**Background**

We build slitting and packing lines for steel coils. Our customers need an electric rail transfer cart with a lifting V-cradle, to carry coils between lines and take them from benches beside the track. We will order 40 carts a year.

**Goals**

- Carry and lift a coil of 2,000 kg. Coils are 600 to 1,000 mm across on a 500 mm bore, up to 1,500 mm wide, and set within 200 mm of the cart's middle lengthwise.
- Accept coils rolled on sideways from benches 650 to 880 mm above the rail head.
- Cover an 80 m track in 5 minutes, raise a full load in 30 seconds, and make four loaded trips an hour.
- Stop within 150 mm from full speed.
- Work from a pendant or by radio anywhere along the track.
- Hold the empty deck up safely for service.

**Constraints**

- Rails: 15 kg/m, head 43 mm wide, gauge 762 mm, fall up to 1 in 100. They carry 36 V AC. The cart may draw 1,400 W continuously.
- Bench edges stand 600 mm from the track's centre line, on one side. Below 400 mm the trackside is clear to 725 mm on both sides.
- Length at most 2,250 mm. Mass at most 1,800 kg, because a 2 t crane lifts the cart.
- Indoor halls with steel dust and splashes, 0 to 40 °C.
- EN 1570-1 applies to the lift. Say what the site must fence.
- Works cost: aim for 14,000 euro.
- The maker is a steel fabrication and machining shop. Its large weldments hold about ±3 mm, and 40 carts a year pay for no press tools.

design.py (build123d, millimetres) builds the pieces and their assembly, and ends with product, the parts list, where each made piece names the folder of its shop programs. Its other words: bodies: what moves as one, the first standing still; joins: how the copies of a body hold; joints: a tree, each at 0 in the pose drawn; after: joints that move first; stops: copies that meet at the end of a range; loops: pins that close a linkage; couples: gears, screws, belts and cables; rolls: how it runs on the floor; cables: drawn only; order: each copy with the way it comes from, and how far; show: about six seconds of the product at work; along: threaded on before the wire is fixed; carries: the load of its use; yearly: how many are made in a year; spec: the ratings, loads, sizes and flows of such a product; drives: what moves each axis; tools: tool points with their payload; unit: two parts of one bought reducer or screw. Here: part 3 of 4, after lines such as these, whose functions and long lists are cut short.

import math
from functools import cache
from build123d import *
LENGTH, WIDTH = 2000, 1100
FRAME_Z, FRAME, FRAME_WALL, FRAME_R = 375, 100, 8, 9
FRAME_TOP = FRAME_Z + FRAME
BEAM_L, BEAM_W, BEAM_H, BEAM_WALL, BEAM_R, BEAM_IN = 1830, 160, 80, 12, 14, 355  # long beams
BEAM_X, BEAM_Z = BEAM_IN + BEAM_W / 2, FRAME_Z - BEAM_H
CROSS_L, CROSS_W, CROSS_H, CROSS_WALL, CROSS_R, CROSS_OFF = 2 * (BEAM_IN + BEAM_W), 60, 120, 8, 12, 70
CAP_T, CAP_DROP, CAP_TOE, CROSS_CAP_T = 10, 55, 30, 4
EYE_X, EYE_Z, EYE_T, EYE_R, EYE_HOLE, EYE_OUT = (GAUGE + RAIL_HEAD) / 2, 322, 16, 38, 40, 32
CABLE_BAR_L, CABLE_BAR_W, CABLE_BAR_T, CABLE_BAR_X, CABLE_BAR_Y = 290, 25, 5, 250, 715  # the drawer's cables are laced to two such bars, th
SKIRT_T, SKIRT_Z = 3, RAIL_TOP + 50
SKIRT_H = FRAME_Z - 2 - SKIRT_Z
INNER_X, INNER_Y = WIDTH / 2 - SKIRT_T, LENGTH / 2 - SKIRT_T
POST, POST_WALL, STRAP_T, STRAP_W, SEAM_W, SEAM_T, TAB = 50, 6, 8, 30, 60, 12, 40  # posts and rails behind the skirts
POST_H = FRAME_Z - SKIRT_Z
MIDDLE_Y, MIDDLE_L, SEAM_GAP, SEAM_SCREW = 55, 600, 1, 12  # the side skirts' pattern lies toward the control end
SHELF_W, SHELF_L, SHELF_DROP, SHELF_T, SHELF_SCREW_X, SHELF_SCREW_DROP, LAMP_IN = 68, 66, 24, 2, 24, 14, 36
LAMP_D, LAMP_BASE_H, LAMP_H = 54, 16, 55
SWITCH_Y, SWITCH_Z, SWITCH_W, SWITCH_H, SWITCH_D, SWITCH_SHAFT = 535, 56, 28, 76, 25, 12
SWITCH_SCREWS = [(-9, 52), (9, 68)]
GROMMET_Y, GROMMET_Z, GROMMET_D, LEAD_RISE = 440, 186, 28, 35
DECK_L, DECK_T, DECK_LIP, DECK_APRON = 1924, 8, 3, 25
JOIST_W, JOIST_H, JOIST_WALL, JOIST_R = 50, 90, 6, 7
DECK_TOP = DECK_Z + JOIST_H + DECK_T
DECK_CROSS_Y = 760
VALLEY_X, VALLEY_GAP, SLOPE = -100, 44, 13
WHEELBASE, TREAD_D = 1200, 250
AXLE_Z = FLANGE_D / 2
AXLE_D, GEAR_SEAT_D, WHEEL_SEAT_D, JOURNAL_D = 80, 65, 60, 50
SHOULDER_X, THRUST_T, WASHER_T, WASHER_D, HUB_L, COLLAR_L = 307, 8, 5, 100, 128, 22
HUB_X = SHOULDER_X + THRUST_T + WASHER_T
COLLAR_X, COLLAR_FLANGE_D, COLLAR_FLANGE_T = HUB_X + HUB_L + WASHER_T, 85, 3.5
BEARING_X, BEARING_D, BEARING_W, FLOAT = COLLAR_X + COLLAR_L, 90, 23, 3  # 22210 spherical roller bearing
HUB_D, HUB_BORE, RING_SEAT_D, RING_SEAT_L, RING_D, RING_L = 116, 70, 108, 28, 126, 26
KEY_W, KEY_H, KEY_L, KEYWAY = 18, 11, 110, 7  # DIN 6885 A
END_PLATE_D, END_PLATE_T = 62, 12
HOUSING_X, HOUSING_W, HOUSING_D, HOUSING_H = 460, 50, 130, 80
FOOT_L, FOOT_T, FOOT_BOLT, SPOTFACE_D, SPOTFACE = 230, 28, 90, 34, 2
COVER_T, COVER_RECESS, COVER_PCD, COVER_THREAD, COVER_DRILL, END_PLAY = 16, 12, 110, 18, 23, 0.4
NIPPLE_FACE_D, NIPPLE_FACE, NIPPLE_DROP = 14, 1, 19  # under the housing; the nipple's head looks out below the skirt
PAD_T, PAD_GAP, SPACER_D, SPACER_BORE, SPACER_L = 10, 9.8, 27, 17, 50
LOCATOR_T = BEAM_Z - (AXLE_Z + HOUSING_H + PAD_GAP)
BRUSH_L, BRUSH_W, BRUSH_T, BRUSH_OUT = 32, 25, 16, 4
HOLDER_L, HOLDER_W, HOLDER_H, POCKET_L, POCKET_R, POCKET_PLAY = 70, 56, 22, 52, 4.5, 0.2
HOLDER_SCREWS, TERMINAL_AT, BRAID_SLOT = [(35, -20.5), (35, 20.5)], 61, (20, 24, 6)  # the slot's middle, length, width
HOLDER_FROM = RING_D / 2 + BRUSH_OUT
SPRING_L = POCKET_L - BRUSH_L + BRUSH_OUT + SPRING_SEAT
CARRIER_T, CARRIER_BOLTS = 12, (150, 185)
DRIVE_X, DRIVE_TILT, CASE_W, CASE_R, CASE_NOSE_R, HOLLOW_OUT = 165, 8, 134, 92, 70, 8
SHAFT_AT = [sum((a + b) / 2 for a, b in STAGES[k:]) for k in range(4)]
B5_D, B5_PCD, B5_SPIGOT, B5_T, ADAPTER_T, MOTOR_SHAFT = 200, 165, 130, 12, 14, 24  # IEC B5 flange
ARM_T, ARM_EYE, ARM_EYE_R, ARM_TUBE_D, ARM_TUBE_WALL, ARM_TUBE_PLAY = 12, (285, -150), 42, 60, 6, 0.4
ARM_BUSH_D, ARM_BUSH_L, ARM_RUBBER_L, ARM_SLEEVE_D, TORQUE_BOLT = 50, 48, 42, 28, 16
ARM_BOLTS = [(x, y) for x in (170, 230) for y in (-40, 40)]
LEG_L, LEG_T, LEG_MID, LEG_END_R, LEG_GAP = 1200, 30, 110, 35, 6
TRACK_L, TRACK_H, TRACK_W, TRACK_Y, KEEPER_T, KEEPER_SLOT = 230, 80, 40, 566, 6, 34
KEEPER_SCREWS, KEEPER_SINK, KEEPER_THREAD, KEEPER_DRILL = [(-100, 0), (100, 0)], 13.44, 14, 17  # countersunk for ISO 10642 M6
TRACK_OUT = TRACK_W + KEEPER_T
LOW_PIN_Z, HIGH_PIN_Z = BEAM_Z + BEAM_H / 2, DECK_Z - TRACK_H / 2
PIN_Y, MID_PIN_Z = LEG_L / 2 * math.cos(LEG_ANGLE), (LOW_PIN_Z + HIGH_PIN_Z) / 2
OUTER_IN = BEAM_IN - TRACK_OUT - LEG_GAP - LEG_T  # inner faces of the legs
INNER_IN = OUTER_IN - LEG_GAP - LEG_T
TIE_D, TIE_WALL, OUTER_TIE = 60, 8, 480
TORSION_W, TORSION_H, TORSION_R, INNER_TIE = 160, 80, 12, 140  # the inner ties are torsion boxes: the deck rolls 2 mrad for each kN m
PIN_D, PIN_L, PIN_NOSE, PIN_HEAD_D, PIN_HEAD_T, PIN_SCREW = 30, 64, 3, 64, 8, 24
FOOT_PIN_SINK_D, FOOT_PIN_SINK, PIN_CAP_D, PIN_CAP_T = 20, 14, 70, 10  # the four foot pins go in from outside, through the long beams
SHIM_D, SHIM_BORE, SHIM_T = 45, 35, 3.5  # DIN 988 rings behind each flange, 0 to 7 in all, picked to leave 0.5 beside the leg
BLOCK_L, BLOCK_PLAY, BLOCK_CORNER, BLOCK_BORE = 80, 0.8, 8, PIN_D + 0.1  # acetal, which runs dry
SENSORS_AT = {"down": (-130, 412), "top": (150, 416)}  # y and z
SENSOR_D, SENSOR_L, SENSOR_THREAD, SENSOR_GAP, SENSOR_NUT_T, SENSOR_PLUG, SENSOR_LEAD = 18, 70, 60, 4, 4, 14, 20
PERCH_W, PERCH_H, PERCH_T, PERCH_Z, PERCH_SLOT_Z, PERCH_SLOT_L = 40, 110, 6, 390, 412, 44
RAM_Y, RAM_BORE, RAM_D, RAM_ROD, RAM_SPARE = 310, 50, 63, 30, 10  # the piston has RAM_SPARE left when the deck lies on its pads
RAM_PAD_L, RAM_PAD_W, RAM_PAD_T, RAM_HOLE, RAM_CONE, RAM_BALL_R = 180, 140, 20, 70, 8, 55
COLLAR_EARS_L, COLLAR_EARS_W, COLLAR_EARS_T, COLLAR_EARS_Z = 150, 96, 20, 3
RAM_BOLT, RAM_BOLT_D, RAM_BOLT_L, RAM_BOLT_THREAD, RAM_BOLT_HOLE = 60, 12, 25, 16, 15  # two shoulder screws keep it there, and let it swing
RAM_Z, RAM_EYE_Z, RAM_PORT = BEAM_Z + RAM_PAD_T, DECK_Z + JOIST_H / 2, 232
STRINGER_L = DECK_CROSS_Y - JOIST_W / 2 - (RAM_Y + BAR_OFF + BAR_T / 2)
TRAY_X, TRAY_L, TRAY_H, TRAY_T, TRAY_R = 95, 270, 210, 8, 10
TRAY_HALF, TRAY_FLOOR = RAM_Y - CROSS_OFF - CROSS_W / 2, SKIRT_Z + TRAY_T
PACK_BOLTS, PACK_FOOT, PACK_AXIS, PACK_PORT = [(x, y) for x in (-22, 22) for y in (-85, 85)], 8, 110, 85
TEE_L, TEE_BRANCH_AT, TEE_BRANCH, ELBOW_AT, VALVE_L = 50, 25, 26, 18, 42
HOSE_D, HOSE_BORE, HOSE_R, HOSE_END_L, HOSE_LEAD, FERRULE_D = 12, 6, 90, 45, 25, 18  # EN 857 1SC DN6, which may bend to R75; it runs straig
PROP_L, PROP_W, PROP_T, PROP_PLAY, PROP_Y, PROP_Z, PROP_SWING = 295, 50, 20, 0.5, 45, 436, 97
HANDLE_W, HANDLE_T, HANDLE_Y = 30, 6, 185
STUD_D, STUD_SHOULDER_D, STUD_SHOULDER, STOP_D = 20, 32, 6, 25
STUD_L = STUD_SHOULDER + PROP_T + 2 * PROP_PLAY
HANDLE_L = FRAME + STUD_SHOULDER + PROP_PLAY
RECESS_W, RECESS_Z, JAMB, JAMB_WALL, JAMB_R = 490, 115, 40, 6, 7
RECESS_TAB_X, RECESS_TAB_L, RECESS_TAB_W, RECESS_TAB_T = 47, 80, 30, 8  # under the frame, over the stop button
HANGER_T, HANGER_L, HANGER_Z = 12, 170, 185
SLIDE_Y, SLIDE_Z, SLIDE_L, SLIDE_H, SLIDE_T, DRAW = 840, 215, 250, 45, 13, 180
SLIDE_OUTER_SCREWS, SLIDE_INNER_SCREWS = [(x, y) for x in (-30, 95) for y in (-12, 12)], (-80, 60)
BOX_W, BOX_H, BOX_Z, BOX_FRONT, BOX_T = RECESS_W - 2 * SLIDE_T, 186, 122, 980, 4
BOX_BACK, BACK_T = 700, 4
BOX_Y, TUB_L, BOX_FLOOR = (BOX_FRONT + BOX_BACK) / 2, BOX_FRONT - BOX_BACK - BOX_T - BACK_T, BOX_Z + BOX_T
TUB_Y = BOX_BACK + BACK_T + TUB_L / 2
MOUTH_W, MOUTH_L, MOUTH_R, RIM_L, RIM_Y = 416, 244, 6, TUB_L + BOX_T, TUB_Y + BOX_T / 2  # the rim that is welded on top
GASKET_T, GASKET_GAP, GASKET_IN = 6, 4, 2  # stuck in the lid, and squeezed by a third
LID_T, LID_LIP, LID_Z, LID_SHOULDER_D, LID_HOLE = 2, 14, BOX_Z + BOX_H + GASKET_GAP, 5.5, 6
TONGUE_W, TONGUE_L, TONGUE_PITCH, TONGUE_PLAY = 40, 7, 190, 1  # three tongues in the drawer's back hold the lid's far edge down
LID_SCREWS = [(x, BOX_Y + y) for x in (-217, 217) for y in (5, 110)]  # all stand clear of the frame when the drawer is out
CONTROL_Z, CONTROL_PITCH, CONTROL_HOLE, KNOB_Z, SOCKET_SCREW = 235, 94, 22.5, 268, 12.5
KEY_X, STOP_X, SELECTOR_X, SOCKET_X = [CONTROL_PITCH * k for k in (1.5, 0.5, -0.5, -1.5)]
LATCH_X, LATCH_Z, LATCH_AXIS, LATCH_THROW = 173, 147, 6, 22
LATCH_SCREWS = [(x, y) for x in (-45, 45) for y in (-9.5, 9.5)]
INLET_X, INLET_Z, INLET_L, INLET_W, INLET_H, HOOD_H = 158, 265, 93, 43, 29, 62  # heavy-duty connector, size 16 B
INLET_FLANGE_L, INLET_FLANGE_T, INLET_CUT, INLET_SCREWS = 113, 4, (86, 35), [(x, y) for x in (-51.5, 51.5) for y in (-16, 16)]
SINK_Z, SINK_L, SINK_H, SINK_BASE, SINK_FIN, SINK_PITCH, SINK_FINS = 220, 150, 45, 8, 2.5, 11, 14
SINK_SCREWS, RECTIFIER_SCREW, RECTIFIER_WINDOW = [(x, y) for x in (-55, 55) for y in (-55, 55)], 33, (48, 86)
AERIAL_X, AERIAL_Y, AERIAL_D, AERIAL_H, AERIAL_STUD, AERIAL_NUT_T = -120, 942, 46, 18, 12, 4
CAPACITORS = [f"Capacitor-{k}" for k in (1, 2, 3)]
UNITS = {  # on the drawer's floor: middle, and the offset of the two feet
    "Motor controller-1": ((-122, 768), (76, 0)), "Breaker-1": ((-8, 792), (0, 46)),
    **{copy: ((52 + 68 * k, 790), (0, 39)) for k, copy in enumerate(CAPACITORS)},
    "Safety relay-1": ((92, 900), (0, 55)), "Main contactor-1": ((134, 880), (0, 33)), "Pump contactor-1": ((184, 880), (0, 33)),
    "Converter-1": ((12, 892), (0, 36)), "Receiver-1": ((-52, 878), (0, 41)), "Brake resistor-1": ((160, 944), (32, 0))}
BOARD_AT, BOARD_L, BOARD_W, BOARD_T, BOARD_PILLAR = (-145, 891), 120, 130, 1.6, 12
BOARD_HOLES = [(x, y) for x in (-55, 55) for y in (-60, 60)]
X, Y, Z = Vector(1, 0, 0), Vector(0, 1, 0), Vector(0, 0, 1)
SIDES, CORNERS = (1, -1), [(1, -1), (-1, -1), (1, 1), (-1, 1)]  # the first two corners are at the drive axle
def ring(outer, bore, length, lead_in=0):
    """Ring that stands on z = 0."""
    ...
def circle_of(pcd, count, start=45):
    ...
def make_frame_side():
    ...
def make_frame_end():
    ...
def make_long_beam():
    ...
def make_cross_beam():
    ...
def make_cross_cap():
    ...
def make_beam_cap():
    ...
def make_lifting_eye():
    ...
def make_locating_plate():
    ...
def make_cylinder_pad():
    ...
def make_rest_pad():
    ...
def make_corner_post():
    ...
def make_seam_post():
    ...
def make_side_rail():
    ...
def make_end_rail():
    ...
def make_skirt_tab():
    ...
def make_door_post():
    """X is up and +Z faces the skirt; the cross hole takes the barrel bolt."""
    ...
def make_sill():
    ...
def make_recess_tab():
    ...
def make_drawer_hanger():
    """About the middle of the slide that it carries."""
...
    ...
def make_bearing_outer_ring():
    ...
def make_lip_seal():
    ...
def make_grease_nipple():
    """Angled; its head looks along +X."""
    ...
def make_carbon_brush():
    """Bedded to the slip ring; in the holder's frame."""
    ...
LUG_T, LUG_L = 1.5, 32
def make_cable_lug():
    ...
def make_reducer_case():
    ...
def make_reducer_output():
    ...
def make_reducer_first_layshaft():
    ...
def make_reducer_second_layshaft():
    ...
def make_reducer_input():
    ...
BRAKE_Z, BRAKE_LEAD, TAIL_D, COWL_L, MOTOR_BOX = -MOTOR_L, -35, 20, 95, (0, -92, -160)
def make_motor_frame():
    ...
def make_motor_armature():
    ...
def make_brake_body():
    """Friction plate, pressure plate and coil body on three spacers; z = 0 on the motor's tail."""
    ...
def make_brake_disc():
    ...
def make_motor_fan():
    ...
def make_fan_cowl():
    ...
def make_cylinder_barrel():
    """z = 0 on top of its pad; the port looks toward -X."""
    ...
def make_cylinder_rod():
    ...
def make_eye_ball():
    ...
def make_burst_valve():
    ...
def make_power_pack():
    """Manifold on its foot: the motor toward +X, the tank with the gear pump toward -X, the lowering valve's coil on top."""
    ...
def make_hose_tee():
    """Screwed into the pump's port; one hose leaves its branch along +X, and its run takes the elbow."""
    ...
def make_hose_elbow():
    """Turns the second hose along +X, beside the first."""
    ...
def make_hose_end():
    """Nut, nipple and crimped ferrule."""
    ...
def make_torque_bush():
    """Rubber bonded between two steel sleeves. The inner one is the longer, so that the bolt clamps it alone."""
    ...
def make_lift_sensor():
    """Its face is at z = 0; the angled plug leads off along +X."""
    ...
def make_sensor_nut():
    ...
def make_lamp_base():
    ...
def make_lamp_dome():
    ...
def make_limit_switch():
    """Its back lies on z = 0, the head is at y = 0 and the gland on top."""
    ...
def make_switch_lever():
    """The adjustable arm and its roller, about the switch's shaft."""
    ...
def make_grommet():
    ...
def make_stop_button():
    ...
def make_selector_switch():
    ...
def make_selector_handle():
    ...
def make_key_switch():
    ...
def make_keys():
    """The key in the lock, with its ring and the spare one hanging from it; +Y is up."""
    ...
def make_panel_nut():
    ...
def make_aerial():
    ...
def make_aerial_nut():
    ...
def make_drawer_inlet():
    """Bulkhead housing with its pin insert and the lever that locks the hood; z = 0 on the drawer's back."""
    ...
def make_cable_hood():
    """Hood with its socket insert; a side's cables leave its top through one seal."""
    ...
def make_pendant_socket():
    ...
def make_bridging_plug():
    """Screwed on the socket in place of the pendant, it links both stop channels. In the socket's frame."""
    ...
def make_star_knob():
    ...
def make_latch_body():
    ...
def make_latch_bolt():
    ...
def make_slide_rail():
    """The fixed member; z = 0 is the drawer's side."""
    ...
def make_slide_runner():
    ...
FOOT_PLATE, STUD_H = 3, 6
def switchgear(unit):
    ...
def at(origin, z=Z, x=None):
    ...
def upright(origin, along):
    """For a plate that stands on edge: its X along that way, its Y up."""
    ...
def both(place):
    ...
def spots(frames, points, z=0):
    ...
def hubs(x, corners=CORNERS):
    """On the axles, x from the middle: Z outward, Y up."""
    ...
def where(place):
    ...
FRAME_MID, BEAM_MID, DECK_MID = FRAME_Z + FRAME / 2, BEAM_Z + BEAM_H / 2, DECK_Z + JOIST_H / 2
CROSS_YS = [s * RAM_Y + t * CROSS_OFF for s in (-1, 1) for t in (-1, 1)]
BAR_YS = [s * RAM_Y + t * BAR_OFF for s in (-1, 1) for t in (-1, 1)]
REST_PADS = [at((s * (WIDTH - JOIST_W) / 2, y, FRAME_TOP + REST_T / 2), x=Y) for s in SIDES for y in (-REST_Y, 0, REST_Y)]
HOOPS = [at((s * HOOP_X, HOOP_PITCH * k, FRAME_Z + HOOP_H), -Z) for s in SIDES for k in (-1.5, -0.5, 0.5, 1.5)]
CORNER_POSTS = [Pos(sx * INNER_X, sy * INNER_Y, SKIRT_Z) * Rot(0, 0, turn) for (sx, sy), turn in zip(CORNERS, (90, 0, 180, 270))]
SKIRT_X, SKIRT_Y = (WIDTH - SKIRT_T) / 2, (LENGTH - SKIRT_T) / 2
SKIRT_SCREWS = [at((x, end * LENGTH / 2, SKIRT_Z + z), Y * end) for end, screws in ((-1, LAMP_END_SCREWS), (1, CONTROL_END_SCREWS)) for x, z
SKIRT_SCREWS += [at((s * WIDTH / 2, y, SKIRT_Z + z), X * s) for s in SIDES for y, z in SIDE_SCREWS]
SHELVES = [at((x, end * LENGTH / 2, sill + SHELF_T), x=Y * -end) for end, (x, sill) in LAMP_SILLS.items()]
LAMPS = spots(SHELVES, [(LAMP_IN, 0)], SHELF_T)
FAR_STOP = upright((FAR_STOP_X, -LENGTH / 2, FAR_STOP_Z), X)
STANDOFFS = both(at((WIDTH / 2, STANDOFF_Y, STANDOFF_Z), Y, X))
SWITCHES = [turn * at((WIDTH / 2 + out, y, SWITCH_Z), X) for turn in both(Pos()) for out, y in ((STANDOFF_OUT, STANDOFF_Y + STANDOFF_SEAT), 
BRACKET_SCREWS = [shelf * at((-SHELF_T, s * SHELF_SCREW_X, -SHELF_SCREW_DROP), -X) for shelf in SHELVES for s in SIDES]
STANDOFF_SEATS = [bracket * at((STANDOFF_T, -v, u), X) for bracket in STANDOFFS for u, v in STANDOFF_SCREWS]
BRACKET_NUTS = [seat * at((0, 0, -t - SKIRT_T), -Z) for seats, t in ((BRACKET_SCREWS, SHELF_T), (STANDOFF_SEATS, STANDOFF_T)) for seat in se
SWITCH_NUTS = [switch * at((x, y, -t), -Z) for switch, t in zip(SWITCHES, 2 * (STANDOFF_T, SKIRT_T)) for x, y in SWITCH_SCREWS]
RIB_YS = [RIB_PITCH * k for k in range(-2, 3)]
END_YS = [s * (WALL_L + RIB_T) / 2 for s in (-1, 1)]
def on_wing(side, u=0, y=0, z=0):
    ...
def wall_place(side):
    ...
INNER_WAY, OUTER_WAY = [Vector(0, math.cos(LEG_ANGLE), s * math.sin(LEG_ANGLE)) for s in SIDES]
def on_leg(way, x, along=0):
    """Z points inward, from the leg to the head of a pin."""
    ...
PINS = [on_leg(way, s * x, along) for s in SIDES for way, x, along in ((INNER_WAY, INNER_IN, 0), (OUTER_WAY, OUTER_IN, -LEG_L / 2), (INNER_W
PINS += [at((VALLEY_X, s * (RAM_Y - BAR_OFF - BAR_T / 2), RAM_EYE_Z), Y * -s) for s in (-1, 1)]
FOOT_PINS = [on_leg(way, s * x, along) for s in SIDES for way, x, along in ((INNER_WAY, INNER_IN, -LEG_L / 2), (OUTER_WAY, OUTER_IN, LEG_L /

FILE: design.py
PIN_HOLES = [(s * PIN_SCREW, 0) for s in SIDES]
LUG_IN = OUTER_IN + LEG_T + LEG_GAP
BOSSES = [at((s * OUTER_IN, -PIN_Y, LOW_PIN_Z), X * -s) for s in SIDES]
BUSHES = BOSSES + [on_leg(OUTER_WAY, s * OUTER_IN) for s in SIDES] + [at((s * LUG_IN, -PIN_Y, HIGH_PIN_Z), X * -s) for s in SIDES]
TRACKS = [at((s * x, TRACK_Y, z), X * -s) for x, z in ((BEAM_IN, LOW_PIN_Z), (OUTER_IN + TRACK_OUT, HIGH_PIN_Z)) for s in SIDES]
BLOCKS = spots(TRACKS, [(PIN_Y - TRACK_Y, 0)], TRACK_W - BLOCK_PLAY / 2)
SENSORS = {name: at((OUTER_IN + LEG_T + SENSOR_GAP, y, z), X) for name, (y, z) in SENSORS_AT.items()}
RAMS = [Pos(VALLEY_X, s * RAM_Y, RAM_Z) for s in (-1, 1)]
STUDS = [at((s * (WIDTH / 2 - FRAME), PROP_Y, PROP_Z), X * -s) for s in SIDES]
PROPS = [at(where(stud * Pos(0, 0, STUD_L - PROP_PLAY - PROP_T / 2)), X, Y.rotate(Axis.X, -PROP_SWING)) for stud in STUDS]
PROP_STOP = Vector(0, -2 * PROP_Y, -STOP_D / 2)
PACK = Pos(TRAY_X, 0, TRAY_FLOOR)
TEE = PACK * at((0, PACK_PORT, PACK_AXIS), Y, -X)
ELBOW = TEE * Pos(0, 0, TEE_L)
BURST_VALVES = [ram * at((-RAM_D / 2, 0, -RAM_PORT), -X) for ram in RAMS]
# All four hose ends look toward -X, so that each hose lies in one plane: over its bar, round two bends and back to its cylinder.
PUMP_ENDS = [TEE * at((TEE_BRANCH, 0, TEE_BRANCH_AT), X), ELBOW * at((TEE_BRANCH, 0, ELBOW_AT), X)]
RAM_ENDS = spots(BURST_VALVES, [(0, 0)], VALVE_L)
HOSE_BEND_X, HOSE_BAR_Z = VALLEY_X - RAM_D / 2 - VALVE_L - HOSE_END_L - HOSE_LEAD, BEAM_Z - CROSS_H
CABLE_BARS = [Pos(s * CABLE_BAR_X, CABLE_BAR_Y, FRAME_Z + CABLE_BAR_T / 2) for s in SIDES]
CABLE_BARS += [at((HOSE_BEND_X + CABLE_BAR_W, CROSS_YS[2] + (CROSS_W - CABLE_BAR_L) / 2, HOSE_BAR_Z - CABLE_BAR_T / 2), x=Y)]

# Travel drive and current pickup
TILTED = Vector(0, -math.cos(math.radians(DRIVE_TILT)), math.sin(math.radians(DRIVE_TILT)))
DRIVE = at((DRIVE_X, -WHEELBASE / 2, AXLE_Z), X, TILTED)
SHAFTS = [DRIVE * Pos(x, 0, 0) for x in SHAFT_AT]
MOTOR = SHAFTS[0] * Pos(0, 0, -ADAPTER_T)
BRAKE = MOTOR * Pos(0, 0, BRAKE_Z)
TORQUE_EYE = DRIVE * Pos(*ARM_EYE, CASE_W + (ARM_T - ARM_BUSH_L) / 2)
HOUSING_SEATS = [at((sx * (HOUSING_X + HOUSING_W / 2), sy * WHEELBASE / 2, AXLE_Z + HOUSING_H - FOOT_T), -Z, Y) for sx, sy in CORNERS]
FOOT_HOLES = [(s * FOOT_BOLT, 0) for s in SIDES]
NIPPLES = [hub * at((0, NIPPLE_FACE - HOUSING_D / 2, HOUSING_W / 2), -Y, Z) for hub in hubs(HOUSING_X)]
CARRIER_SEATS = [at((sx * (BEAM_IN - CARRIER_T), sy * (WHEELBASE / 2 + u), LOW_PIN_Z), X * -sx) for sx, sy in CORNERS for u in CARRIER_BOLTS]
HOLDERS = [at((sx * (BEAM_IN - CARRIER_T), sy * (WHEELBASE / 2 + HOLDER_FROM), AXLE_Z), X * -sx, Y * sy) for sx, sy in CORNERS]
LUGS = [at(where(holder * Pos(TERMINAL_AT, 0, HOLDER_H)), X * -sx, Z) for holder, (sx, sy) in zip(HOLDERS, CORNERS)]

# Drawer
SLIDES = [at((s * BOX_W / 2, SLIDE_Y, SLIDE_Z), X * s) for s in SIDES]
LATCH = at((LATCH_X, BOX_FRONT, LATCH_Z), Y)
SINK = upright((0, BOX_BACK, SINK_Z), -X)
INLETS = {s: upright((s * INLET_X, BOX_BACK, INLET_Z), X) for s in SIDES}
AERIAL = Pos(AERIAL_X, AERIAL_Y, LID_Z + LID_T)
BOARD = Pos(*BOARD_AT, BOX_Z + BOARD_PILLAR)
UNIT_PLACES = {copy: Pos(*middle, BOX_FLOOR) for copy, (middle, _) in UNITS.items()} | {"Rectifier-1": SINK}
UNIT_SCREWS = [Pos(x, y, BOX_FLOOR + FOOT_PLATE) for x, y in FEET]


def on_panel(x, z=CONTROL_Z, out=0):
    return upright((x, BOX_FRONT + out, z), -X)


def each(places, piece):
    return [place * piece for place in places]


if __name__ == "__main__":
    assembly = Compound(children=[
        *each(both(at(((WIDTH - FRAME) / 2, 0, FRAME_MID), x=-Y)), make_frame_side()),  # Frame side
        *each(both(at((0, (LENGTH - FRAME) / 2, FRAME_MID))), make_frame_end()),  # Frame end
        *each(both(at((BEAM_X, 0, BEAM_MID), x=-Y)), make_long_beam()),  # Long beam
        *each([Pos(0, y, BEAM_Z - CROSS_H / 2) for y in CROSS_YS], make_cross_beam()),  # Cross beam
        *each([upright((s * (CROSS_L + CROSS_CAP_T) / 2, y, BEAM_Z - CROSS_H / 2), Y) for y in CROSS_YS for s in SIDES], make_cross_cap()),  # Cross cap
        *each([upright((sx * BEAM_X, sy * (BEAM_L + CAP_T) / 2, BEAM_Z), X * sx) for sx, sy in CORNERS], make_beam_cap()),  # Beam cap
        *each([upright((sx * EYE_X, sy * (BEAM_L / 2 + CAP_T + EYE_OUT), EYE_Z), Y * sy) for sx, sy in CORNERS], make_lifting_eye()),  # Lifting eye
        *each(spots(HOUSING_SEATS, [(0, 0)], -FOOT_T - PAD_GAP - LOCATOR_T / 2), make_locating_plate()),  # Locating plate
        *each(spots(RAMS, [(0, 0)], -RAM_PAD_T / 2), make_cylinder_pad()),  # Cylinder pad
        *each(REST_PADS, make_rest_pad()),  # Rest pad
        *each(CORNER_POSTS, make_corner_post()),  # Corner post
        *each([at((sx * (INNER_X - SEAM_T / 2), SEAMS[sy], (SKIRT_Z + STRAP_W + FRAME_Z) / 2), X * sx, Z) for sx, sy in CORNERS], make_seam_post()),  # Seam post
        *each([upright((s * (INNER_X - STRAP_T / 2), 0, SKIRT_Z + STRAP_W / 2), Y) for s in SIDES], make_side_rail()),  # Side rail
        upright((0, STRAP_T / 2 - INNER_Y, SKIRT_Z + STRAP_W / 2), X) * make_end_rail(),  # End rail-1
        upright((0, SEAM_T / 2 - INNER_Y, FRAME_Z - TAB / 2), X) * make_skirt_tab(),  # Skirt tab-1
        *each([at((s * (RECESS_W + JAMB) / 2, INNER_Y - JAMB / 2, SKIRT_Z + POST_H / 2), Y, Z) for s in SIDES], make_door_post()),  # Door post
        Pos(0, INNER_Y - JAMB / 2, RECESS_Z - JAMB / 2) * make_sill(),  # Sill-1
        Pos(RECESS_TAB_X, (LENGTH - RECESS_TAB_W) / 2, FRAME_Z - RECESS_TAB_T / 2) * make_recess_tab(),  # Recess tab-1

        *each([upright((s * (RECESS_W + HANGER_T) / 2, SLIDE_Y, SLIDE_Z), Y) for s in SIDES], make_drawer_hanger()),  # Drawer hanger
        *each(TRACKS, make_track()),  # Track
        *each(spots(TRACKS, [(0, 0)], TRACK_W + KEEPER_T / 2), make_track_keeper()),  # Track keeper
        *each(spots(TRACKS, KEEPER_SCREWS, TRACK_OUT), make_keeper_screw()),  # Keeper screw
        *each([upright((BEAM_IN - PERCH_T / 2, y, PERCH_Z), Y) for y, z in SENSORS_AT.values()], make_sensor_bracket()),  # Sensor bracket
        *each(BOSSES, make_pivot_boss()),  # Pivot boss
        TORQUE_EYE * at((0, 0, ARM_BUSH_L), -Z) * make_torque_boss(),  # Torque boss-1
        at((TRAY_X, 0, SKIRT_Z), x=Y) * make_pump_tray(),  # Pump tray-1
        *each(HOOPS, make_cable_hoop()),  # Cable hoop
        *each(CABLE_BARS, make_cable_bar()),  # Cable bar
        *each(STUDS, make_prop_stud()),  # Prop stud
        *each([Pos(PROP_STOP) * stud for stud in STUDS], make_prop_stop()),  # Prop stop

        upright((0, -SKIRT_Y, SKIRT_Z), X) * make_lamp_end_skirt(),  # Lamp end skirt-1
        upright((0, SKIRT_Y, SKIRT_Z), X) * make_control_end_skirt(),  # Control end skirt-1
        *each([upright((s * SKIRT_X, MIDDLE_Y, SKIRT_Z + SKIRT_H / 2), Y) for s in SIDES], make_middle_skirt()),  # Middle skirt
        upright((SKIRT_X, 0, SKIRT_Z), Y) * make_long_side_skirt(),  # Long side skirt-1
        upright((SKIRT_X, 0, SKIRT_Z), Y) * make_short_switch_skirt(),  # Short switch skirt-1
        upright((-SKIRT_X, 0, SKIRT_Z), Y) * make_long_switch_skirt(),  # Long switch skirt-1
        upright((-SKIRT_X, 0, SKIRT_Z), Y) * make_short_side_skirt(),  # Short side skirt-1
        *each(SKIRT_SCREWS, pan_screw(6, 10)),  # Skirt screw
        *each(SHELVES, make_lamp_bracket()),  # Lamp bracket
        *each(LAMPS, make_lamp_base()),  # Lamp base
        *each(spots(LAMPS, [(0, 0)], LAMP_BASE_H), make_lamp_dome()),  # Lamp dome
        *each([shelf * at((LAMP_IN, 0, 0), -Z) for shelf in SHELVES], nut(10)),  # Lamp nut
        *each(STANDOFFS, make_switch_bracket()),  # Switch bracket
        *each(BRACKET_SCREWS, pan_screw(5, 12)),  # Bracket screw
        *each(STANDOFF_SEATS, pan_screw(5, 16)),  # Standoff screw
        *each(BRACKET_NUTS, lock_nut(5)),  # Bracket nut
        *each(SWITCHES, make_limit_switch()),  # Limit switch
        *each(spots(SWITCHES, [(0, SWITCH_SHAFT)], SWITCH_D + 6), make_switch_lever()),  # Switch lever
        *each(spots(SWITCHES, SWITCH_SCREWS, SWITCH_D), pan_screw(4, 35)),  # Switch screw
        *each(SWITCH_NUTS, lock_nut(4)),  # Switch nut
        *each(both(at((SKIRT_X, GROMMET_Y, GROMMET_Z), X)), make_grommet()),  # Grommet

        *each(both(at(((WIDTH - JOIST_W) / 2, 0, DECK_MID), x=-Y)), make_deck_side()),  # Deck side
        *each(both(at((0, (DECK_L - JOIST_W) / 2, DECK_MID))), make_deck_end()),  # Deck end
        *each([Pos(0, y, DECK_MID) for y in (-DECK_CROSS_Y, 0, DECK_CROSS_Y)], make_deck_joist()),  # Deck joist
        *each([at((0, y, DECK_MID), Y * -math.copysign(1, y)) for y in BAR_YS], make_cylinder_bar()),  # Cylinder bar
        *each([at((sx * (LUG_IN + LEG_T / 2 if sy < 0 else OUTER_IN + TRACK_OUT - TRACK_W / 2), sy * (DECK_CROSS_Y - (JOIST_W + STRINGER_L) / 2), DECK_MID), x=Y)
               for sx, sy in CORNERS], make_deck_stringer()),  # Deck stringer
        *each([upright((s * (LUG_IN + LEG_T / 2), -PIN_Y, HIGH_PIN_Z), Y * -s) for s in SIDES], make_pivot_lug()),  # Pivot lug
        Pos((DECK_LIP - DECK_APRON) / 2, 0, DECK_TOP - DECK_T / 2) * make_deck_plate(),  # Deck plate-1
        at(on_wing(1)) * make_high_cradle_top(),  # High cradle top-1
        at(on_wing(-1), x=-X) * make_low_cradle_top(),  # Low cradle top-1
        *each([upright(on_wing(1, y=y), X) for y in END_YS], make_high_cradle_end()),  # High cradle end
        *each([upright(on_wing(-1, y=y), -X) for y in END_YS], make_low_cradle_end()),  # Low cradle end
        *each([upright(on_wing(1, y=y), X) for y in RIB_YS], make_high_cradle_rib()),  # High cradle rib
        *each([upright(on_wing(-1, y=y), -X) for y in RIB_YS], make_low_cradle_rib()),  # Low cradle rib
        wall_place(1) * make_high_cradle_wall(),  # High cradle wall-1
        wall_place(-1) * make_low_cradle_wall(),  # Low cradle wall-1

        *each([on_leg(INNER_WAY, s * (INNER_IN + LEG_T / 2)) for s in SIDES], make_inner_leg()),  # Inner leg
        *each([on_leg(OUTER_WAY, s * (OUTER_IN + LEG_T / 2)) for s in SIDES], make_outer_leg()),  # Outer leg
        *each([at(Z * MID_PIN_Z + INNER_WAY * s * INNER_TIE, X.cross(INNER_WAY)) for s in SIDES], make_inner_tie()),  # Inner tie
        *each([Pos(Z * MID_PIN_Z + OUTER_WAY * s * OUTER_TIE) for s in SIDES], make_outer_tie()),  # Outer tie
        *each(PINS, make_pivot_pin()),  # Pivot pin
        *each(spots(PINS, PIN_HOLES, PIN_HEAD_T), socket_screw(8, 20)),  # Pin screw
        *each(FOOT_PINS, make_foot_pin()),  # Foot pin
        *each(FOOT_PINS, make_pin_cap()),  # Pin cap
        *each(spots(FOOT_PINS, PIN_HOLES, PIN_CAP_T), socket_screw(8, 20)),  # Pin screw
        *each([pin * at((0, 0, FOOT_PIN_SINK - PIN_L), -Z) for pin in FOOT_PINS], socket_screw(12, 60)),  # Foot screw
        *each(BUSHES, ring(SHIM_D, SHIM_BORE, SHIM_T)),  # Shim pack
        *each(spots(BUSHES, [(0, 0)], SHIM_T), make_pivot_bush()),  # Pivot bush
        *each(BLOCKS, make_slide_block()),  # Slide block
        *each(SENSORS.values(), make_lift_sensor()),  # Lift sensor
        *each([at((x, y, z), X) for y, z in SENSORS_AT.values() for x in (BEAM_IN, BEAM_IN - PERCH_T - SENSOR_NUT_T)], make_sensor_nut()),  # Sensor nut
        *each(PROPS, make_service_prop()),  # Service prop
        *each([Pos(s * (WIDTH - HANDLE_L) / 2, HANDLE_Y, FRAME_TOP + HANDLE_T / 2) for s in SIDES], make_prop_handle()),  # Prop handle
        *each(spots(STUDS, [(0, 0)], STUD_L), washer(8)),  # Large washer
        *each(spots(STUDS, [(0, 0)], STUD_L + WASHERS[8][2]), hex_bolt(8, 16)),  # Stud bolt
        *each(RAMS, make_cylinder_barrel()),  # Cylinder barrel
        *each(RAMS, make_cylinder_rod()),  # Cylinder rod
        *each([at((VALLEY_X, s * RAM_Y, RAM_EYE_Z), Y) for s in (-1, 1)], make_eye_ball()),  # Eye ball
        *each([ram * at((s * RAM_BOLT, 0, COLLAR_EARS_Z - RAM_BOLT_L), -Z) for ram in RAMS for s in SIDES], make_shoulder_screw()),  # Cylinder bolt
        *each(BURST_VALVES, make_burst_valve()),  # Burst valve
        PACK * make_power_pack(),  # Power pack-1
        *each(spots([PACK], PACK_BOLTS, PACK_FOOT), hex_bolt(8, 16)),  # Pump bolt
        TEE * make_hose_tee(),  # Hose tee-1
        ELBOW * make_hose_elbow(),  # Hose elbow-1
        *each(PUMP_ENDS + RAM_ENDS, make_hose_end()),  # Hose end

        DRIVE * Pos(0, 0, -DRIVE_X) * make_drive_axle(),  # Drive axle-1
        at((0, WHEELBASE / 2, AXLE_Z), X) * make_idle_axle(),  # Idle axle-1
        DRIVE * at((GEAR_SEAT_D / 2 - KEYWAY, 0, KEY_AT - DRIVE_X), X, Z) * make_axle_key(),  # Axle key-1
        *each(hubs(SHOULDER_X), make_thrust_ring()),  # Thrust ring
        *each(hubs(HUB_X - WASHER_T) + hubs(HUB_X + HUB_L), make_insulating_washer()),  # Insulating washer
        *each(hubs(HUB_X), make_insulating_sleeve()),  # Insulating sleeve
        *each(hubs(HUB_X), make_wheel()),  # Wheel
        *each(hubs(HUB_X + RING_SEAT_L - RING_L), make_slip_ring()),  # Slip ring
        *each(hubs(COLLAR_X), make_seal_collar()),  # Seal collar
        *each(hubs(HOUSING_X), make_bearing_housing()),  # Bearing housing
        *each(hubs(HOUSING_X), make_lip_seal()),  # Lip seal
        *each(hubs(BEARING_X), make_bearing_inner_ring()),  # Bearing inner ring
        *each(hubs(BEARING_X), make_bearing_outer_ring()),  # Bearing outer ring
        *each(hubs(BEARING_X - FLOAT, CORNERS[::2]) + hubs(BEARING_X + BEARING_W, CORNERS[::2]), make_locating_ring()),  # Locating ring
        *each(hubs(BEARING_X + BEARING_W), make_axle_end_plate()),  # Axle end plate
        *each(hubs(BEARING_X + BEARING_W + END_PLATE_T), hex_bolt(12, 35)),  # Axle bolt
        *each(hubs(HOUSING_X + HOUSING_W), make_bearing_cover()),  # Bearing cover
        *each(spots(hubs(HOUSING_X + HOUSING_W + COVER_T), circle_of(COVER_PCD, 4)), hex_bolt(8, 30)),  # Cover bolt
        *each(NIPPLES, make_grease_nipple()),  # Grease nipple
        *each(spots(HOUSING_SEATS, [(0, 0)], -FOOT_T - PAD_GAP / 2), make_rubber_pad()),  # Rubber pad
        *each(spots(HOUSING_SEATS, FOOT_HOLES, -SPACER_L), make_pad_spacer()),  # Pad spacer
        *each(spots(HOUSING_SEATS, FOOT_HOLES), washer(16)),  # Housing washer
        *each(spots(HOUSING_SEATS, FOOT_HOLES, WASHERS[16][2]), hex_bolt(16, 80)),  # Housing bolt

        DRIVE * make_reducer_case(),  # Reducer case-1
        SHAFTS[0] * make_reducer_input(),  # Reducer input-1
        SHAFTS[1] * make_reducer_first_layshaft(),  # Reducer first layshaft-1
        SHAFTS[2] * make_reducer_second_layshaft(),  # Reducer second layshaft-1
        SHAFTS[3] * make_reducer_output(),  # Reducer output-1
        MOTOR * make_motor_frame(),  # Motor frame-1
        MOTOR * make_motor_armature(),  # Motor armature-1
        BRAKE * make_brake_body(),  # Brake body-1
        BRAKE * make_brake_disc(),  # Brake disc-1
        BRAKE * make_motor_fan(),  # Motor fan-1
        BRAKE * make_fan_cowl(),  # Fan cowl-1
        *each([MOTOR * at((x, y, -B5_T), -Z) for x, y in circle_of(B5_PCD, 4)] + spots([DRIVE], ARM_BOLTS, CASE_W + ARM_T), socket_screw(10, 25)),  # Drive screw
        DRIVE * Pos(0, 0, CASE_W) * make_torque_arm(),  # Torque arm-1
        TORQUE_EYE * Pos(0, 0, ARM_BUSH_L / 2) * make_torque_eye(),  # Torque eye-1
        TORQUE_EYE * make_torque_bush(),  # Torque bush-1
        TORQUE_EYE * at((0, 0, 0), -Z) * washer(TORQUE_BOLT),  # Torque washer-1
        TORQUE_EYE * at((0, 0, -WASHERS[TORQUE_BOLT][2]), -Z) * hex_bolt(TORQUE_BOLT, 70),  # Torque bolt-1

        *each([upright((sx * (BEAM_IN - CARRIER_T / 2), sy * WHEELBASE / 2, AXLE_Z), Y * sy) for sx, sy in CORNERS], make_brush_carrier()),  # Brush carrier
        *each(CARRIER_SEATS, washer(8)),  # Large washer
        *each(spots(CARRIER_SEATS, [(0, 0)], WASHERS[8][2]), hex_bolt(8, 25)),  # Carrier bolt
        *each(HOLDERS, make_brush_holder()),  # Brush holder
        *each(spots(HOLDERS, HOLDER_SCREWS, HOLDER_H), socket_screw(6, 35)),  # Holder screw
        *each(HOLDERS, make_carbon_brush()),  # Carbon brush
        *each([holder * at((POCKET_L - SPRING_L, 0, (BRUSH_T + POCKET_PLAY) / 2), X) for holder in HOLDERS], make_brush_spring()),  # Brush spring
        *each(LUGS, make_cable_lug()),  # Cable lug
        *each(spots(LUGS, [(0, 0)], LUG_T), socket_screw(6, 12)),  # Short M6 screw

        Pos(0, TUB_Y, BOX_Z) * make_drawer_tub(),  # Drawer tub-1
        upright((0, BOX_FRONT - BOX_T / 2, PANEL_Z), X) * make_control_panel(),  # Control panel-1
        upright((0, BOX_BACK + BACK_T / 2, PANEL_Z), X) * make_gland_plate(),  # Gland plate-1
        Pos(0, RIM_Y, BOX_Z + BOX_H - BOX_T / 2) * make_drawer_rim(),  # Drawer rim-1
        Pos(0, RIM_Y, LID_Z - GASKET_T / 2) * make_lid_gasket(),  # Lid gasket-1
        at((0, BOX_Y, LID_Z), x=Y) * make_drawer_lid(),  # Drawer lid-1
        *each([Pos(x, y, LID_Z + LID_T) for x, y in LID_SCREWS], make_lid_screw()),  # Lid screw
        *each(UNIT_SCREWS + spots(INLETS.values(), INLET_SCREWS, INLET_FLANGE_T), pan_screw(4, 8)),  # Drawer screw
        *each(SLIDES, make_slide_rail()),  # Slide rail
        *each(SLIDES, make_slide_runner()),  # Slide runner
        *each(spots(SLIDES, SLIDE_OUTER_SCREWS, SLIDE_T + HANGER_T), pan_screw(4, 16)),  # Rail screw
        *each([slide * at((x, 0, -BOX_T), -Z) for slide in SLIDES for x in SLIDE_INNER_SCREWS], pan_screw(4, 10)),  # Runner screw
        LATCH * make_latch_body(),  # Latch body-1
        LATCH * make_latch_bolt(),  # Latch bolt-1
        on_panel(KEY_X) * make_key_switch(),  # Key switch-1
        on_panel(KEY_X) * make_keys(),  # Keys-1
        *each([on_panel(STOP_X), FAR_STOP], make_stop_button()),  # Stop button
        on_panel(SELECTOR_X) * make_selector_switch(),  # Selector switch-1
        on_panel(SELECTOR_X, out=10) * make_selector_handle(),  # Selector handle-1
        *each([*[on_panel(x, out=-BOX_T) for x in (KEY_X, STOP_X, SELECTOR_X)], FAR_STOP * Pos(0, 0, -SKIRT_T)], make_panel_nut()),  # Panel nut
        on_panel(SOCKET_X) * make_pendant_socket(),  # Pendant socket-1
        on_panel(SOCKET_X) * make_bridging_plug(),  # Bridging plug-1
        on_panel(0, KNOB_Z) * make_star_knob(),  # Star knob-1
        at((0, BOX_FRONT - BOX_T, KNOB_Z), -Y) * nut(8),  # Knob nut-1
        *each(spots([LATCH], LATCH_SCREWS, 1.5) + spots([on_panel(SOCKET_X)], SOCKET_SCREWS, 2) + spots([BOARD], BOARD_HOLES, BOARD_T), pan_screw(3, 6)),  # Small screw
        *each(INLETS.values(), make_drawer_inlet()),  # Drawer inlet
        *each(INLETS.values(), make_cable_hood()),  # Cable hood
        AERIAL * make_aerial(),  # Aerial-1
        AERIAL * at((0, 0, -LID_T), -Z) * make_aerial_nut(),  # Aerial nut-1
        UNIT_PLACES["Motor controller-1"] * switchgear("Motor controller"),  # Motor controller-1
        UNIT_PLACES["Breaker-1"] * switchgear("Breaker"),  # Breaker-1
        *each([UNIT_PLACES[copy] for copy in CAPACITORS], switchgear("Capacitor")),  # Capacitor
        UNIT_PLACES["Safety relay-1"] * switchgear("Safety relay"),  # Safety relay-1
        UNIT_PLACES["Main contactor-1"] * switchgear("Main contactor"),  # Main contactor-1
        UNIT_PLACES["Pump contactor-1"] * switchgear("Pump contactor"),  # Pump contactor-1
        UNIT_PLACES["Converter-1"] * switchgear("Converter"),  # Converter-1
        UNIT_PLACES["Receiver-1"] * switchgear("Receiver"),  # Receiver-1
        UNIT_PLACES["Brake resistor-1"] * switchgear("Brake resistor"),  # Brake resistor-1
        SINK * switchgear("Rectifier"),  # Rectifier-1
        SINK * make_heat_sink(),  # Heat sink-1
        *each(spots([SINK], SINK_SCREWS, BACK_T) + spots([SINK], [(0, s * RECTIFIER_SCREW) for s in SIDES], FOOT_PLATE), pan_screw(4, 12)),  # Sink screw
        *each([Pos(x, y, BOX_Z) for x, y in PILLARS_AT], ring(4.2, 3, BOARD_PILLAR)),  # Board pillar
        BOARD * make_relay_board(),  # Relay board-1
    ])


# ================================================================ names, bodies and joins
def nos(piece, *numbers):
    return [f"{piece}-{n}" for n in numbers]


def run(piece, first, last):
    return nos(piece, *range(first, last + 1))


def ones(*pieces):
    return [f"{piece}-1" for piece in pieces]


def pins(*numbers):
    return nos("Pivot pin", *numbers) + nos("Pin screw", *[2 * n - k for n in numbers for k in (0, 1)])


def foot_pins(*numbers):
    return [copy for piece in ("Foot pin", "Pin cap", "Foot screw") for copy in nos(piece, *numbers)] + [copy for n in numbers for copy in cap_screws(n)]


def cap_screws(n):
    return run("Pin screw", 2 * (len(PINS) + n) - 1, 2 * (len(PINS) + n))


def bushes(*numbers):
    return nos("Shim pack", *numbers) + nos("Pivot bush", *numbers)


def pairs(kind, first, second, *numbers):
    """Joins between copies of two pieces; a number alone stands for both."""
    return [[f"{first}-{a}", f"{second}-{b}", kind] for a, b in [n if isinstance(n, tuple) else (n, n) for n in numbers]]


ON_SIDE, ON_END = [(1, 1), (2, 2), (3, 1), (4, 2)], [(1, 2), (2, 2), (3, 1), (4, 1)]  # each corner's side and end
ALL_FOUR = [(a, b) for a in (1, 2) for b in (1, 2)]
CRADLE = [copy for wing in ("High", "Low") for copy in (*ones(f"{wing} cradle top", f"{wing} cradle wall"), *run(f"{wing} cradle end", 1, 2), *run(f"{wing} cradle rib", 1, 5))]
REDUCER = ones("Reducer case", "Reducer input", "Reducer first layshaft", "Reducer second layshaft", "Reducer output")
BRAKE_MOTOR = ones("Motor frame", "Motor armature", "Brake body", "Brake disc", "Motor fan", "Fan cowl")
TURNING = ("Thrust ring", "Insulating washer", "Insulating sleeve", "Wheel", "Slip ring", "Seal collar", "Bearing inner ring", "Axle end plate", "Axle bolt")


def wheel_ends(*corners):
    return [copy for piece in TURNING for copy in nos(piece, *corners)] + nos("Insulating washer", *[k + 4 for k in corners])

bodies = {
    "chassis": ones("Long beam"),
    "drive wheelset": ones("Drive axle", "Axle key", "Reducer output") + wheel_ends(1, 2),
    "idle wheelset": ones("Idle axle") + wheel_ends(3, 4),
    "rotor": ones("Motor armature", "Brake disc", "Motor fan", "Reducer input"),
    "first layshaft": ones("Reducer first layshaft"),
    "second layshaft": ones("Reducer second layshaft"),
    "deck": run("Deck side", 1, 2) + run("Deck end", 1, 2) + run("Deck joist", 1, 3) + run("Cylinder bar", 1, 4) + run("Deck stringer", 1, 4) + run("Pivot lug", 1, 2)
    + nos("Track", 3, 4) + nos("Track keeper", 3, 4) + run("Keeper screw", 5, 8) + bushes(5, 6) + ones("Deck plate") + CRADLE
    + run("Cylinder rod", 1, 2) + run("Eye ball", 1, 2) + pins(7, 8),
    "inner legs": run("Inner leg", 1, 2) + run("Inner tie", 1, 2) + pins(1, 3, 4, 6) + foot_pins(1, 3),
    "outer legs": run("Outer leg", 1, 2) + run("Outer tie", 1, 2) + bushes(3, 4) + pins(2, 5) + foot_pins(2, 4),
    **{f"block {k}": nos("Slide block", k) for k in (1, 2, 3, 4)},
    **{f"prop {k}": nos("Service prop", k) + nos("Prop handle", k) for k in (1, 2)},
    "drawer": ones("Drawer tub", "Control panel", "Gland plate", "Drawer lid", "Latch body", "Key switch", "Keys", "Stop button", "Selector switch", "Selector handle",
                   "Pendant socket", "Star knob", "Knob nut", "Aerial", "Aerial nut", "Heat sink", "Relay board", "Drawer rim", "Lid gasket", "Bridging plug") + list(UNIT_PLACES)
    + run("Drawer screw", 1, 30) + run("Lid screw", 1, 4) + run("Slide runner", 1, 2) + run("Runner screw", 1, 4) + run("Panel nut", 1, 3) + run("Small screw", 1, 12)
    + run("Drawer inlet", 1, 2) + run("Cable hood", 1, 2) + run("Sink screw", 1, 6) + run("Board pillar", 1, 4),
    "bolt": ones("Latch bolt")}

# Welds are MAG, fillets and at the mitres butts; the deck plate and the cradle are stitch-welded. The board's pillars are clinched.
# The drawer's seams are welded all round; its heat sink, and the screws and studs that pass its walls, are bedded in sealant.
# Every screw in steel or iron without a lock nut is set with thread-locker. The cylinders' seats and the pad spacers get MoS2 paste.
joins = [
    *pairs("weld", "Frame side", "Frame end", *ALL_FOUR), *pairs("weld", "Frame side", "Long beam", 1, 2),
    *pairs("weld", "Cross beam", "Long beam", *[(a, b) for a in (1, 2, 3, 4) for b in (1, 2)]),
    *pairs("weld", "Cross cap", "Cross beam", *[(k + 1, k // 2 + 1) for k in range(8)]),
    *pairs("weld", "Beam cap", "Long beam", *ON_SIDE), *pairs("weld", "Beam cap", "Frame end", *ON_END), *pairs("weld", "Lifting eye", "Beam cap", 1, 2, 3, 4),
    *pairs("weld", "Locating plate", "Long beam", *ON_SIDE), *pairs("weld", "Cylinder pad", "Cross beam", 1, (1, 2), (2, 3), (2, 4)),
    *pairs("weld", "Pump tray", "Cross beam", (1, 2), (1, 3)), *pairs("weld", "Rest pad", "Frame side", *[(k + 1, k // 3 + 1) for k in range(6)]),
    *pairs("weld", "Cable hoop", "Long beam", *[(k + 1, k // 4 + 1) for k in range(8)]),
    *pairs("weld", "Track", "Long beam", 1, 2), *pairs("weld", "Sensor bracket", "Long beam", 1, (2, 1)), *pairs("weld", "Cable bar", "Long beam", 1, 2),
    *pairs("weld", "Pivot boss", "Long beam", 1, 2), *pairs("weld", "Torque boss", "Long beam", 1), *pairs("weld", "Torque eye", "Torque arm", 1),
    *pairs("weld", "Cable bar", "Cross beam", 3), *pairs("weld", "Recess tab", "Frame end", 1),
    *pairs("weld", "Prop stud", "Frame side", 1, 2), *pairs("weld", "Prop stop", "Frame side", 1, 2), *pairs("weld", "Prop handle", "Service prop", 1, 2),
    *pairs("weld", "Corner post", "Frame side", *ON_SIDE), *pairs("weld", "Corner post", "Frame end", *ON_END), *pairs("weld", "Corner post", "Side rail", *ON_SIDE),
    *pairs("weld", "Seam post", "Frame side", *ON_SIDE), *pairs("weld", "Seam post", "Side rail", *ON_SIDE),
    *pairs("weld", "End rail", "Corner post", 1, (1, 2)), *pairs("weld", "Skirt tab", "Frame end", (1, 2)),
    *[join for other in ("Frame end", "Sill") for join in pairs("weld", "Door post", other, 1, (2, 1))],
    *pairs("weld", "Drawer hanger", "Door post", 1, 2), *pairs("weld", "Drawer hanger", "Frame end", 1, (2, 1)),
    *pairs("weld", "Deck side", "Deck end", *ALL_FOUR),
    *pairs("weld", "Deck joist", "Deck side", *[(a, b) for a in (1, 2, 3) for b in (1, 2)]),
    *pairs("weld", "Cylinder bar", "Deck side", *[(a, b) for a in (1, 2, 3, 4) for b in (1, 2)]),
    *pairs("weld", "Deck stringer", "Deck joist", 1, (2, 1), 3, (4, 3)), *pairs("weld", "Deck stringer", "Cylinder bar", 1, (2, 1), (3, 4), 4),
    *pairs("weld", "Pivot lug", "Deck stringer", 1, 2), *pairs("weld", "Track", "Deck stringer", 3, 4),
    *[["Deck plate-1", copy, "weld"] for copy in run("Deck side", 1, 2) + run("Deck end", 1, 2) + run("Deck joist", 1, 3) + run("Cylinder bar", 1, 4) + CRADLE],
    *[[f"{wing} cradle top-1", copy, "weld"] for wing in ("High", "Low") for copy in ones(f"{wing} cradle wall") + run(f"{wing} cradle end", 1, 2)],
    *[[f"{wing} cradle wall-1", copy, "weld"] for wing in ("High", "Low") for copy in run(f"{wing} cradle end", 1, 2) + run(f"{wing} cradle rib", 1, 5)],
    *pairs("weld", "Inner leg", "Inner tie", *ALL_FOUR), *pairs("weld", "Outer leg", "Outer tie", *ALL_FOUR),
    *pairs("weld", "Drawer tub", "Control panel", 1), *pairs("weld", "Drawer tub", "Gland plate", 1),
    *[["Drawer rim-1", wall, "weld"] for wall in ones("Drawer tub", "Control panel", "Gland plate")], *pairs("glue", "Lid gasket", "Drawer lid", 1),
    *pairs("press", "Pivot bush", "Pivot boss", 1, 2), *pairs("press", "Pivot bush", "Outer leg", (3, 1), (4, 2)), *pairs("press", "Pivot bush", "Pivot lug", (5, 1), (6, 2)),
    *pairs("press", "Insulating sleeve", "Wheel", 1, 2, 3, 4), *pairs("press", "Slip ring", "Wheel", 1, 2, 3, 4),
    *[join for piece in ("Insulating sleeve", "Bearing inner ring") for join in pairs("press", piece, "Drive axle", 1, (2, 1)) + pairs("press", piece, "Idle axle", (3, 1), (4, 1))],
    *pairs("press", "Lip seal", "Bearing housing", 1, 2, 3, 4), *pairs("press", "Torque bush", "Torque eye", 1),
    *pairs("rests", "Cylinder barrel", "Cylinder pad", 1, 2),
    *pairs("press", "Board pillar", "Drawer tub", *[(k, 1) for k in (1, 2, 3, 4)])]


# ================================================================ order of assembly
def put(copies, way=Z, travel=700):
    return {"put": copies, "from": way, "travel": travel}


def led(copies, *moves):
    return {"put": copies, "path": moves}


def group(name, first, *steps):
    return {"group": name, "steps": [{"put": first}, *steps]}


def wheel_end(k):
    """Everything from the axle's shoulder to the grease nipple, at corner k."""
    side = CORNERS[k - 1][0]
    on = lambda *copies: put(list(copies), X * side, 300)
    rings = nos("Locating ring", (k + 1) // 2, (k + 5) // 2) if side > 0 else []  # the bearings on the -X side float
    return [on(f"Thrust ring-{k}"), on(f"Insulating washer-{k}"),
            group(f"wheel {k}", nos("Wheel", k), on(f"Insulating sleeve-{k}"), put(nos("Slip ring", k), X * -side, 60)), on(f"@wheel {k}"),
            on(f"Insulating washer-{k + 4}"), on(f"Seal collar-{k}"),
            group(f"axle box {k}", nos("Bearing housing", k), put(nos("Lip seal", k), X * -side, 40)), on(f"@axle box {k}"),
            *map(on, rings[:1]), on(f"Bearing inner ring-{k}", f"Bearing outer ring-{k}"), on(f"Axle end plate-{k}"), on(f"Axle bolt-{k}"), *map(on, rings[1:]),
            on(f"Bearing cover-{k}"), on(*run("Cover bolt", 4 * k - 3, 4 * k)), put(nos("Grease nipple", k), -Z, 40), put(nos("Rubber pad", k), Z, 100)]


def brush_gear(k):
    sx, sy = CORNERS[k - 1]
    return [group(f"brush gear {k}", nos("Brush holder", k), group(f"brush {k}", nos("Carbon brush", k), put(nos("Brush spring", k), Y * sy, 40)),
                  put([f"@brush {k}"], X * sx, 60), put(nos("Brush carrier", k), X * sx, 60),
                  put(nos("Holder screw", 2 * k - 1, 2 * k), X * -sx, 60), put(nos("Cable lug", k), X * -sx, 60), put(nos("Short M6 screw", k), X * -sx, 60)),
            led([f"@brush gear {k}"], Y * sy * 10, Z * -500), *[led(copies, X * -sx * 35, Z * 400) for copies in (nos("Large washer", 2 * k + 1, 2 * k + 2), nos("Carrier bolt", 2 * k - 1, 2 * k))]]


def pinned(n, *moves):
    return [led(nos("Pivot pin", n), *moves), led(nos("Pin screw", 2 * n - 1, 2 * n), *moves)]


def bushed(n, side, way):
    return [led([copy], X * -side * 40, way) for copy in bushes(n)]


def block_in_track(n, side, way):
    return [led(copies, X * -side * 50, way) for copies in (nos("Slide block", n), nos("Track keeper", n), nos("Keeper screw", 2 * n - 1, 2 * n))]


def side_skirts(k, s, with_switches, plain):
    out = lambda copies: put(copies, X * s, 200)
    return [group(f"switch skirt {k}", ones(with_switches), out(nos("Grommet", k)), out(nos("Switch bracket", k)), out(nos("Standoff screw", 2 * k - 1, 2 * k)),
                  put(nos("Bracket nut", 2 * k + 3, 2 * k + 4), X * -s, 40),
                  *[out(nos("Limit switch", n) + nos("Switch lever", n)) for n in (2 * k - 1, 2 * k)], out(run("Switch screw", 4 * k - 3, 4 * k)),
                  led(run("Switch nut", 4 * k - 3, 4 * k), X * -s * 15, Z * -150)),
            out([f"@switch skirt {k}"]), out(nos("Middle skirt", k)), out(ones(plain)), out(run("Skirt screw", 12 * k + 3, 12 * k + 14))]


def end_skirts(k, end, skirt, screws, *fittings):
    out = lambda copies: put(copies, Y * end, 200)
    return [group(f"end skirt {k}", ones(skirt), out(nos("Lamp bracket", k)), out(nos("Bracket screw", 2 * k - 1, 2 * k)), put(nos("Bracket nut", 2 * k - 1, 2 * k), Y * -end, 100),
                  put(nos("Lamp base", k) + nos("Lamp dome", k), Z, 300), put(nos("Lamp nut", k), -Z, 300), *fittings),
            out([f"@end skirt {k}"]), out(screws)]


order = [
    # chassis weldment
    {"put": ones("Long beam")}, put(run("Cross beam", 1, 4), -Z), put(run("Cross cap", 1, 8), -Z), put(nos("Long beam", 2)), put(run("Beam cap", 1, 4)), put(run("Lifting eye", 1, 4)),
    put(run("Locating plate", 1, 4), -Z), put(run("Cylinder pad", 1, 2)), put(ones("Pump tray") + nos("Cable bar", 3), -Z),
    put(ones("Torque boss") + run("Track", 1, 2) + run("Sensor bracket", 1, 2)),
    *[put(nos("Pivot boss", k), X * s, 300) for k, s in enumerate(SIDES, 1)], put(run("Cable hoop", 1, 8) + run("Cable bar", 1, 2)),
    put(run("Frame side", 1, 2)), put(run("Frame end", 1, 2)), put(run("Rest pad", 1, 6)),
    put(run("Prop stud", 1, 2) + run("Prop stop", 1, 2)),
    put(run("Corner post", 1, 4) + run("Seam post", 1, 4) + run("Door post", 1, 2) + ones("Skirt tab", "Recess tab"), -Z),
    put(run("Side rail", 1, 2) + ones("End rail", "Sill"), -Z), put(run("Drawer hanger", 1, 2), -Z),
    *[step for k, s in enumerate(SIDES, 1) for step in bushed(k, s, Z * 400) + block_in_track(k, s, Z * -400)],
    # running gear
    group("drive wheelset", ones("Drive axle"), put(ones("Axle key"), TILTED, 60), put(REDUCER, X, 450),
          group("torque arm", ones("Torque arm"), put(ones("Torque eye"), X, 60), put(ones("Torque bush"), X, 60)), put(["@torque arm"], X, 300), put(run("Drive screw", 5, 8), X, 300),
          put(BRAKE_MOTOR, -X, 700), led(run("Drive screw", 1, 4), X * -700), *wheel_end(1), *wheel_end(2)),
    put(["@drive wheelset"], -Z), group("idle wheelset", ones("Idle axle"), *wheel_end(3), *wheel_end(4)), put(["@idle wheelset"], -Z),
    put(run("Pad spacer", 1, 8), -Z), put(run("Housing washer", 1, 8), -Z), put(run("Housing bolt", 1, 8), -Z),
    led(ones("Torque washer"), X * -60, Z * 400), led(ones("Torque bolt"), X * -80, Z * 400),
    *[step for k in (1, 2, 3, 4) for step in brush_gear(k)],
    # control drawer
    group("drawer", ones("Drawer tub"), put(ones("Control panel"), Y, 60), put(ones("Gland plate"), -Y, 60), put(ones("Drawer rim"), Z, 60), put(run("Board pillar", 1, 4), -Z, 40),
          *[step for k, s in enumerate(SIDES, 1) for step in (put(nos("Slide rail", k) + nos("Slide runner", k), X * s, 60), led(nos("Runner screw", 2 * k - 1, 2 * k), X * -s * 60, Z * 200))],
          group("rectifier", ones("Heat sink"), put(ones("Rectifier"), Y, 60), put(run("Sink screw", 5, 6), Y, 60)), put(["@rectifier"], -Y, 60),
          led(run("Sink screw", 1, 4), Y * 40, Z * 200), put(run("Drawer inlet", 1, 2), -Y, 60), put(run("Drawer screw", 23, 30), -Y, 60),
          led(CAPACITORS[-1:], Z * 5, X * -30, Z * 250), put(ones("Relay board") + [copy for copy in UNITS if copy != CAPACITORS[-1]], Z, 250),
          put(run("Drawer screw", 1, 22) + run("Small screw", 9, 12), Z, 250),
          put(ones("Key switch", "Keys"), Y, 60), put(ones("Selector switch", "Selector handle"), Y, 60), put(ones("Stop button", "Pendant socket", "Star knob"), Y, 60),
          put(run("Small screw", 5, 8), Y, 60), led(ones("Knob nut"), Y * -20, Z * 150), led(run("Panel nut", 1, 3), Y * -50, Z * 150),
          put(ones("Bridging plug"), Y, 60), group("lid", ones("Drawer lid"), put(ones("Aerial"), Z, 40), put(ones("Aerial nut"), -Z, 40), put(ones("Lid gasket"), -Z, 40)),
          led(["@lid"], Y * (TONGUE_L + 1), Z * 60), put(run("Lid screw", 1, 4), Z, 60)),
    put(["@drawer"], Y, 400), *[led(run("Rail screw", 4 * k - 3, 4 * k), X * s * 20, Z * -400) for k, s in enumerate(SIDES, 1)],
    led(ones("Latch body", "Latch bolt"), X * -20, Y * 100), put(run("Small screw", 1, 4), Y, 100), led(run("Cable hood", 1, 2), Y * -40, Z * 400),
    # the lift's parts on the chassis
    *[step for k in (1, 2) for step in (group(f"sensor {k}", nos("Lift sensor", k), put(nos("Sensor nut", 2 * k - 1), -X, 80)), led([f"@sensor {k}"], X * 52, Z * 300),
                                        led(nos("Sensor nut", 2 * k), X * -60, Z * 300))],
    *[step for k, s in enumerate(SIDES, 1) for step in (group(f"prop {k}", nos("Service prop", k), put(nos("Prop handle", k), X * s, 40)),
                                                        *[led([copy], X * -s * 25, Z * 300) for copy in (f"@prop {k}", f"Large washer-{k}", f"Stud bolt-{k}")])],
    group("power pack", ones("Power pack"), put(ones("Hose tee"), Y, 40), put(ones("Hose elbow"), Y, 40)), put(["@power pack"]), put(run("Pump bolt", 1, 4)),
    # deck and cradle; cylinders and scissor are pinned to it while it lies upside down on the bench
    group("deck", ones("Deck side"), put(run("Deck end", 1, 2)), put(nos("Deck side", 2)), put(run("Deck joist", 1, 3) + nos("Cylinder bar", 1, 4)), put(nos("Cylinder bar", 2, 3)),
          put(run("Deck stringer", 1, 4)), put(run("Pivot lug", 1, 2) + nos("Track", 3, 4), -Z), put(ones("Deck plate")),
          *[put(copies) for wing in ("High", "Low") for copies in (run(f"{wing} cradle rib", 1, 5) + run(f"{wing} cradle end", 1, 2), ones(f"{wing} cradle wall"), ones(f"{wing} cradle top"))],
          *[step for k, s in enumerate(SIDES, 3) for step in bushed(k + 2, s, Z * -200) + block_in_track(k, s, Z * -200)],
          *[step for k, s in enumerate(SIDES, 1) for step in (put(nos("Cylinder barrel", k) + nos("Cylinder rod", k) + nos("Eye ball", k), -Z, 150), *pinned(k + 6, Y * s * 100, Z * -200))],
          group("scissor", ones("Inner tie"), put(ones("Inner leg"), X, 100), put(nos("Inner tie", 2)), put(nos("Inner leg", 2), -X, 100),
                group("outer legs", ones("Outer leg"), put(run("Outer tie", 1, 2), -X, 100), put(nos("Outer leg", 2), -X, 100), *bushed(3, 1, Z * 200), *bushed(4, -1, Z * 200)),
                put(["@outer legs"], INNER_WAY, 1500), *pinned(1, X * -80, Z * 200), *pinned(4, X * 80, Z * 200),
                *[led(copies, X * -s * 40, Z * -200) for n, s in enumerate((1, 1, -1, -1), 1) for copies in (nos("Pin cap", n), cap_screws(n))]),
          put(["@scissor"], -Z), *[step for n, s in ((2, 1), (3, 1), (5, -1), (6, -1)) for step in pinned(n, X * -s * 120, Z * -300)]),
    # the whole lift is lowered in, and its four feet are pinned from the sides
    put(["@deck"]), *[put(nos(piece, n, n + 1), X * s, 400) for n, s in ((1, 1), (3, -1)) for piece in ("Foot pin", "Foot screw")],
    put(run("Cylinder bolt", 1, 4), -Z, 300), led(run("Burst valve", 1, 2), X * -20, Z * -200),
    led(run("Hose end", 1, 2), X * -140, Z * -300), led(run("Hose end", 3, 4), X * -20, Z * -200),
